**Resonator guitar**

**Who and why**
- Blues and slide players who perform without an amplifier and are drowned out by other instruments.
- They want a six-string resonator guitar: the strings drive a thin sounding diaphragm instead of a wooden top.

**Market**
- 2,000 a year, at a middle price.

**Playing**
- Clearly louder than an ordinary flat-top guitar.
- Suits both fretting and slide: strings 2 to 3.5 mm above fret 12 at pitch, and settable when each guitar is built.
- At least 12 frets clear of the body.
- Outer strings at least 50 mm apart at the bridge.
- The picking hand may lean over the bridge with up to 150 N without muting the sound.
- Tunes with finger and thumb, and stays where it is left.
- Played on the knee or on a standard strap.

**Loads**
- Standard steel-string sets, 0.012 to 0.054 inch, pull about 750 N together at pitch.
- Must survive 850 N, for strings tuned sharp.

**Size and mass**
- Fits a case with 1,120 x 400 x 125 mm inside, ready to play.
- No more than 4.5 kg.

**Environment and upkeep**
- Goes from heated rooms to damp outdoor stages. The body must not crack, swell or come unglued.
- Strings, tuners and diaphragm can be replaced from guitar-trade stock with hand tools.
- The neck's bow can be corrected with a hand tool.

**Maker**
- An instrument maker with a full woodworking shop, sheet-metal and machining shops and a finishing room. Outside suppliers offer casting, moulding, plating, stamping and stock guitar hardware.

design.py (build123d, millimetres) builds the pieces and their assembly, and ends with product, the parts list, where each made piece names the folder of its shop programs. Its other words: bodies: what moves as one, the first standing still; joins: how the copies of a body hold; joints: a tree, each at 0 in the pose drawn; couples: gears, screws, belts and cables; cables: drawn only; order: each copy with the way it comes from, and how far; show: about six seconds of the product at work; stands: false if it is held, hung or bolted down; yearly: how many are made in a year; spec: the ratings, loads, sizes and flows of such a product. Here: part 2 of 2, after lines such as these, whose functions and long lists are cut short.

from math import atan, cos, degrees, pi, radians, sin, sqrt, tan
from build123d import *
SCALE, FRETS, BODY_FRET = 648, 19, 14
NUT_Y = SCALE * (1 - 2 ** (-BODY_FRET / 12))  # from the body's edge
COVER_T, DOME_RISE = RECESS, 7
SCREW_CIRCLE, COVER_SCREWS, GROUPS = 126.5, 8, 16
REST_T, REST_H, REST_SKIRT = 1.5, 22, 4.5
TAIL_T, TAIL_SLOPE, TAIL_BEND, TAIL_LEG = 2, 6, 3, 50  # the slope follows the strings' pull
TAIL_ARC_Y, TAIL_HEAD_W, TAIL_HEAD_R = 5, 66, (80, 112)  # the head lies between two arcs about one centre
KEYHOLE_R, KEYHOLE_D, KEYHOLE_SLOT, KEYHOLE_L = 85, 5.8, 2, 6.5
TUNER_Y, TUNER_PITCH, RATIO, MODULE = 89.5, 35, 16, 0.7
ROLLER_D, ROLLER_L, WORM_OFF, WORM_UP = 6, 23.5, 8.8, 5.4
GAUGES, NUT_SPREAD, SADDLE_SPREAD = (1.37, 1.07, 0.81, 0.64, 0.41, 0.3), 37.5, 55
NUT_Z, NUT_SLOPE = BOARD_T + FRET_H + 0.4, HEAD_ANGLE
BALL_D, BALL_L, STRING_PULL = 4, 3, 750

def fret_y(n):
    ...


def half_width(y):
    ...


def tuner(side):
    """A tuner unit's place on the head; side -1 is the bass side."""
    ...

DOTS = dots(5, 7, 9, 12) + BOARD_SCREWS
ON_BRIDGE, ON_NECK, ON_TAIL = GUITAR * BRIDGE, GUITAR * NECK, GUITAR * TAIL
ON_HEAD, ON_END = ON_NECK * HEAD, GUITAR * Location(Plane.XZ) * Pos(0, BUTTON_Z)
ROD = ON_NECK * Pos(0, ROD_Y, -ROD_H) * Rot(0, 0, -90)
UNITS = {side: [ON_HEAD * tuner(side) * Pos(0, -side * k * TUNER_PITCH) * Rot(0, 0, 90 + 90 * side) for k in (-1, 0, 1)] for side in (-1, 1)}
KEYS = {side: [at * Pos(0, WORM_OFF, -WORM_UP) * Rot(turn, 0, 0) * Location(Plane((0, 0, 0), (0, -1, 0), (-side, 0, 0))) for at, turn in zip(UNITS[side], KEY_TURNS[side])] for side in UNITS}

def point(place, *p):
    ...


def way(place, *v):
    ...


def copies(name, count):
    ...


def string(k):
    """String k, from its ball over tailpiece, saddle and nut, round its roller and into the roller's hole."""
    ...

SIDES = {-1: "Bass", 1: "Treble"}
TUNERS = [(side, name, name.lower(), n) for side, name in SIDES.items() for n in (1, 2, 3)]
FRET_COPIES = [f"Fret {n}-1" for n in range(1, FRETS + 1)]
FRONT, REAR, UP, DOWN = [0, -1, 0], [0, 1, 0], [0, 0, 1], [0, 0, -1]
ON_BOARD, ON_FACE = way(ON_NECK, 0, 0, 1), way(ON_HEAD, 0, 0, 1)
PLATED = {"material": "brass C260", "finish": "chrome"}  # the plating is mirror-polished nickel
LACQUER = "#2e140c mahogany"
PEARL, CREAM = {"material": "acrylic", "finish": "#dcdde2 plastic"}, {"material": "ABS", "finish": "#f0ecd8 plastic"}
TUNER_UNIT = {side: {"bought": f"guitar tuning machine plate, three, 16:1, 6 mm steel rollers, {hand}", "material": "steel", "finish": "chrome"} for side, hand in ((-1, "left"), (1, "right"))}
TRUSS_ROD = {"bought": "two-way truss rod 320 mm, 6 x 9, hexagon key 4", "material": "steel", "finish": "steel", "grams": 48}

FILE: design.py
MADE = {
    "Top": PLATED, "Side band": PLATED, "Back": PLATED, "Sound well": PLATED, "Cover plate": PLATED, "Hand rest": PLATED, "Tailpiece": PLATED,
    "Cone": {"material": "aluminium 5052-H32", "finish": "aluminium"},
    "Biscuit": {"material": "maple", "finish": "black paint"},
    **{name: {"material": "maple", "finish": "maple"} for name in ("Saddle", "Neck stick", "Tail block", "Fingerboard block")},
    "Post": {"material": "beech", "finish": "beech"},
    **{name: {"material": "plywood", "finish": "plywood"} for name in ("Pad", "Shim")},
    "Neck": {"material": "mahogany", "finish": LACQUER},
    **{name: {"material": "rosewood", "finish": "#383536 rosewood"} for name in ("Fingerboard", "Fingerboard wedge")},
    "Side binding": CREAM, "End binding": CREAM, "Dot": PEARL, "Star": PEARL,
    "Nut": {"material": "melamine", "finish": CREAM["finish"]},
    "Rod cover": {"material": "ABS", "finish": "black plastic"},
    "Head plate": {"material": "brass C260", "finish": "brass"},
}

product = {
    "name": "Metal-body resonator guitar",
    "yearly": 2000,
    "stands": False,
    "pieces": {
        **{name: {"folder": name.lower().replace(" ", "_"), **look} for name, look in MADE.items()},
        **{f"Fret {n}": {"bought": f"guitar fret, radiused fret wire 2 x 1, {2 * half_width(fret_y(n)):.1f} long", "material": "nickel silver", "finish": "nickel", "grams": 1.2} for n in range(1, FRETS + 1)},
        **{f"{name} {part}": {**TUNER_UNIT[side], "grams": grams} for side, name in SIDES.items() for part, grams in (("tuner plate", 18), ("key", 12), ("roller", 9))},
        "Truss rod bar": TRUSS_ROD, "Truss rod screw": TRUSS_ROD,
        "Ball end": {"bought": "ball end of a guitar string, 4 x 3", "material": "brass", "finish": "brass", "grams": 0.3},  # comes on its string, whose pull holds it in the slot
        "Strap button": {"bought": "guitar strap button 14 x 10", "material": "brass", "finish": "chrome", "grams": 7},
        "Button screw": {"bought": "WOOD 4x35", "finish": "chrome"},
        "Cover screw": {"bought": "TAPPING 2.9x6.5", "finish": "chrome"},
        "Biscuit screw": {"bought": "TAPPING 2.9x6.5"},
        "Biscuit washer": {"bought": "ISO7089 M3"},
        "Ledge screw": {"bought": "TAPPING 2.9x19"},
        "Fingerboard screw": {"bought": "WOOD 2.5x20"},
        "Rod cover screw": {"bought": "WOOD 2x10", "finish": "blackened steel"},
        "Tuner screw": {"bought": "TAPPING 2.2x8", "finish": "chrome"},
    },
    "bodies": {"guitar": [], "truss rod": ["Truss rod screw-1"],
               **{f"{low} {part} {n}": [f"{name} {part}-{n}"] for _, name, low, n in TUNERS for part in ("key", "roller")}},
    "joins": [
        *[[a, b, "solder"] for a, b in (("Sound well-1", "Top-1"), ("Top-1", "Side band-1"), ("Back-1", "Side band-1"), ("Hand rest-1", "Cover plate-1"))],  # soft solder, by torch
        *[[a, "Neck-1", "glue"] for a in ("Neck stick-1", "Fingerboard-1", "Nut-1", "Head plate-1")],
        *[[a, "Fingerboard-1", "glue"] for a in (*copies("Side binding", 2), "End binding-1", "Fingerboard wedge-1", "Star-1", *copies("Dot", len(DOTS)))],
        *[[a, "Fingerboard-1", "press"] for a in FRET_COPIES],
        *[[a, b, "glue"] for n in (1, 2) for a, b in ((f"Pad-{n}", "Back-1"), (f"Post-{n}", f"Pad-{n}"), (f"Post-{n}", "Neck stick-1"))],  # wedged tight as well
        ["Tail block-1", "Side band-1", "glue"], ["Tail block-1", "Top-1", "glue"], ["Fingerboard block-1", "Top-1", "glue"],  # epoxy, which also fills the gap to the flange
        ["Shim-3", "Tail block-1", "glue"],  # the stick's end only bears on it
        ["Saddle-1", "Biscuit-1", "glue"],
        ["Truss rod bar-1", "Neck-1", "glue"],  # bedded in silicone against rattle; the screw stays free
    ],
    "joints": [
        *[{"name": f"{low} key {n}", "type": "hinge", "on": "guitar", "moves": f"{low} key {n}", "at": point(KEYS[side][n - 1]), "axis": way(UNITS[side][n - 1], 1, 0, 0)}
          for side, _, low, n in TUNERS],
        *[{"name": f"{low} roller {n}", "type": "hinge", "on": "guitar", "moves": f"{low} roller {n}", "at": point(UNITS[side][n - 1]), "axis": way(UNITS[side][n - 1], 0, 0, 1)}
          for side, _, low, n in TUNERS],  # no stop: the string winds up on the roller, and the worm locks it
        {"name": "truss rod", "type": "hinge", "on": "guitar", "moves": "truss rod", "at": point(ROD, 0, 0, 3), "axis": way(ROD, 1, 0, 0), "range": [-720, 720]},  # its thread bows the neck and keeps the setting
    ],
    "couples": [{"follows": f"{low} roller {n}", "drive": f"{low} key {n}", "ratio": 1 / RATIO, "between": [f"{name} roller-{n}", f"{name} key-{n}"]} for _, name, low, n in TUNERS],
    "cables": [string(k) for k in range(6)],
    "order": [
        {"put": ["Top-1"]},
        {"put": ["Sound well-1"], "from": REAR, "travel": 30},
        {"put": ["Side band-1"], "from": REAR, "travel": 30},  # a fixture holds the band to its outline, and has stops for the depth of top and back
        {"put": ["Back-1"], "from": REAR, "travel": 30},
        {"put": ["Tail block-1"], "path": [[0, 0, 15], [0, 22.5, 0], [0, 0, 150], [0, -100, 0]]},
        {"put": ["Fingerboard block-1"], "path": [[0, 25, 0], [0, 0, -250], [0, -60, 0]]},
        {"group": "neck", "steps": [
            {"put": ["Neck-1"]},
            {"put": ["Neck stick-1"], "from": ON_BOARD, "travel": 60},
            {"put": ["Truss rod bar-1", "Truss rod screw-1"], "from": ON_BOARD, "travel": 20},
            {"put": ["Fingerboard-1"], "from": ON_BOARD, "travel": 20},
            {"put": copies("Side binding", 2), "from": ON_BOARD, "travel": 20},
            {"put": ["End binding-1"], "from": DOWN, "travel": 20},
            {"put": ["Fingerboard wedge-1"], "from": DOWN, "travel": 100},
            {"put": [*FRET_COPIES, "Star-1", *copies("Dot", 4), "Nut-1"], "from": ON_BOARD, "travel": 20},
            {"put": ["Rod cover-1", "Head plate-1"], "from": ON_FACE, "travel": 20},
            {"put": copies("Rod cover screw", 3), "from": ON_FACE, "travel": 20},
            *[step for side, name in SIDES.items() for step in (
                {"put": [f"{name} tuner plate-1", *copies(f"{name} key", 3), *copies(f"{name} roller", 3)], "from": way(ON_HEAD * tuner(side), 0, 0, -1), "travel": 40},
                {"put": copies("Tuner screw", 8)[2 + 2 * side:][:4], "from": way(ON_HEAD * tuner(side), 0, 0, -1), "travel": 20})]]},
        {"put": ["@neck"], "from": UP, "travel": 470},  # the fitter trims the heel to set the neck's angle, and the shims fill the gaps that the stick then leaves
        {"put": copies("Fingerboard screw", 5), "from": ON_BOARD, "travel": 30},
        {"put": ["Shim-1"], "path": [[0, 0, 60], [0, -60, 0]]},
        {"put": ["Shim-2"], "path": [[0, 0, -60], [0, -60, 0]]},
        {"put": ["Shim-3"], "path": [[25, 0, 0], [0, 0, 100], [0, -80, 0]]},
        {"put": copies("Ledge screw", 2), "from": FRONT, "travel": 50},
        {"put": copies("Dot", 9)[4:], "from": ON_BOARD, "travel": 10},
        {"put": copies("Pad", 2), "path": [[0, -1, 0], [40, 0, 0], [0, -90, 0]]},
        {"put": copies("Post", 2), "path": [[40, 0, 0], [0, -90, 0]]},
        {"group": "cone", "steps": [
            {"put": ["Biscuit-1"]},
            {"put": ["Saddle-1"], "from": FRONT, "travel": 10},
            {"put": ["Cone-1"], "from": REAR, "travel": 30},
            {"put": ["Biscuit washer-1"], "from": REAR, "travel": 30},
            {"put": ["Biscuit screw-1"], "from": REAR, "travel": 40}]},
        {"put": ["@cone"], "from": FRONT, "travel": 40},
        {"group": "cover", "steps": [{"put": ["Cover plate-1"]}, {"put": ["Hand rest-1"], "from": FRONT, "travel": 20}]},
        {"put": ["@cover"], "from": FRONT, "travel": 40},
        {"put": copies("Cover screw", COVER_SCREWS), "from": FRONT, "travel": 20},
        {"put": ["Tailpiece-1"], "from": FRONT, "travel": 70},
        {"put": ["Strap button-1"], "from": DOWN, "travel": 20},
        {"put": ["Button screw-1"], "from": DOWN, "travel": 50},
        {"put": copies("Ball end", 6), "path": [way(ON_TAIL, 0, 1 - KEYHOLE_L, 0), way(ON_TAIL, 0, 0, 20)]},
    ],
    "spec": {
        "size": [362, None, 1013], "grams": 4060,
        "work": [{"drive": "bass key 1", "by": "finger", "out": "bass roller 1", "travel": 360 / RATIO, "newtons": STRING_PULL / 6 * (ROLLER_D + GAUGES[0]) / 2}],
        "loads": [{"on": "Tailpiece-1", "newtons": STRING_PULL, "way": way(ON_TAIL, 0, 1, 0), "at": point(ON_TAIL, 0, TAIL_ARC_Y + KEYHOLE_R, TAIL_T)},
                  {"on": "Neck-1", "newtons": STRING_PULL, "way": way(ON_NECK, 0, -1, 0), "at": point(ON_NECK, 0, NUT_Y, NUT_Z)},
                  {"on": "Saddle-1", "newtons": 100, "way": REAR},
                  {"on": "Hand rest-1", "newtons": 150, "way": REAR, "at": point(ON_BRIDGE, 0, 0, DOME_RISE + REST_H)}],
    },
    "show": [{"move": {f"{low} key {n}": -1260 * side for side, _, low, n in TUNERS}, "seconds": 2.5},
             {"move": {f"{low} key {n}": 270 * side for side, _, low, n in TUNERS}, "seconds": 3},
             {"move": {f"{low} key {n}": 0 for _, _, low, n in TUNERS}, "seconds": 1}],
}
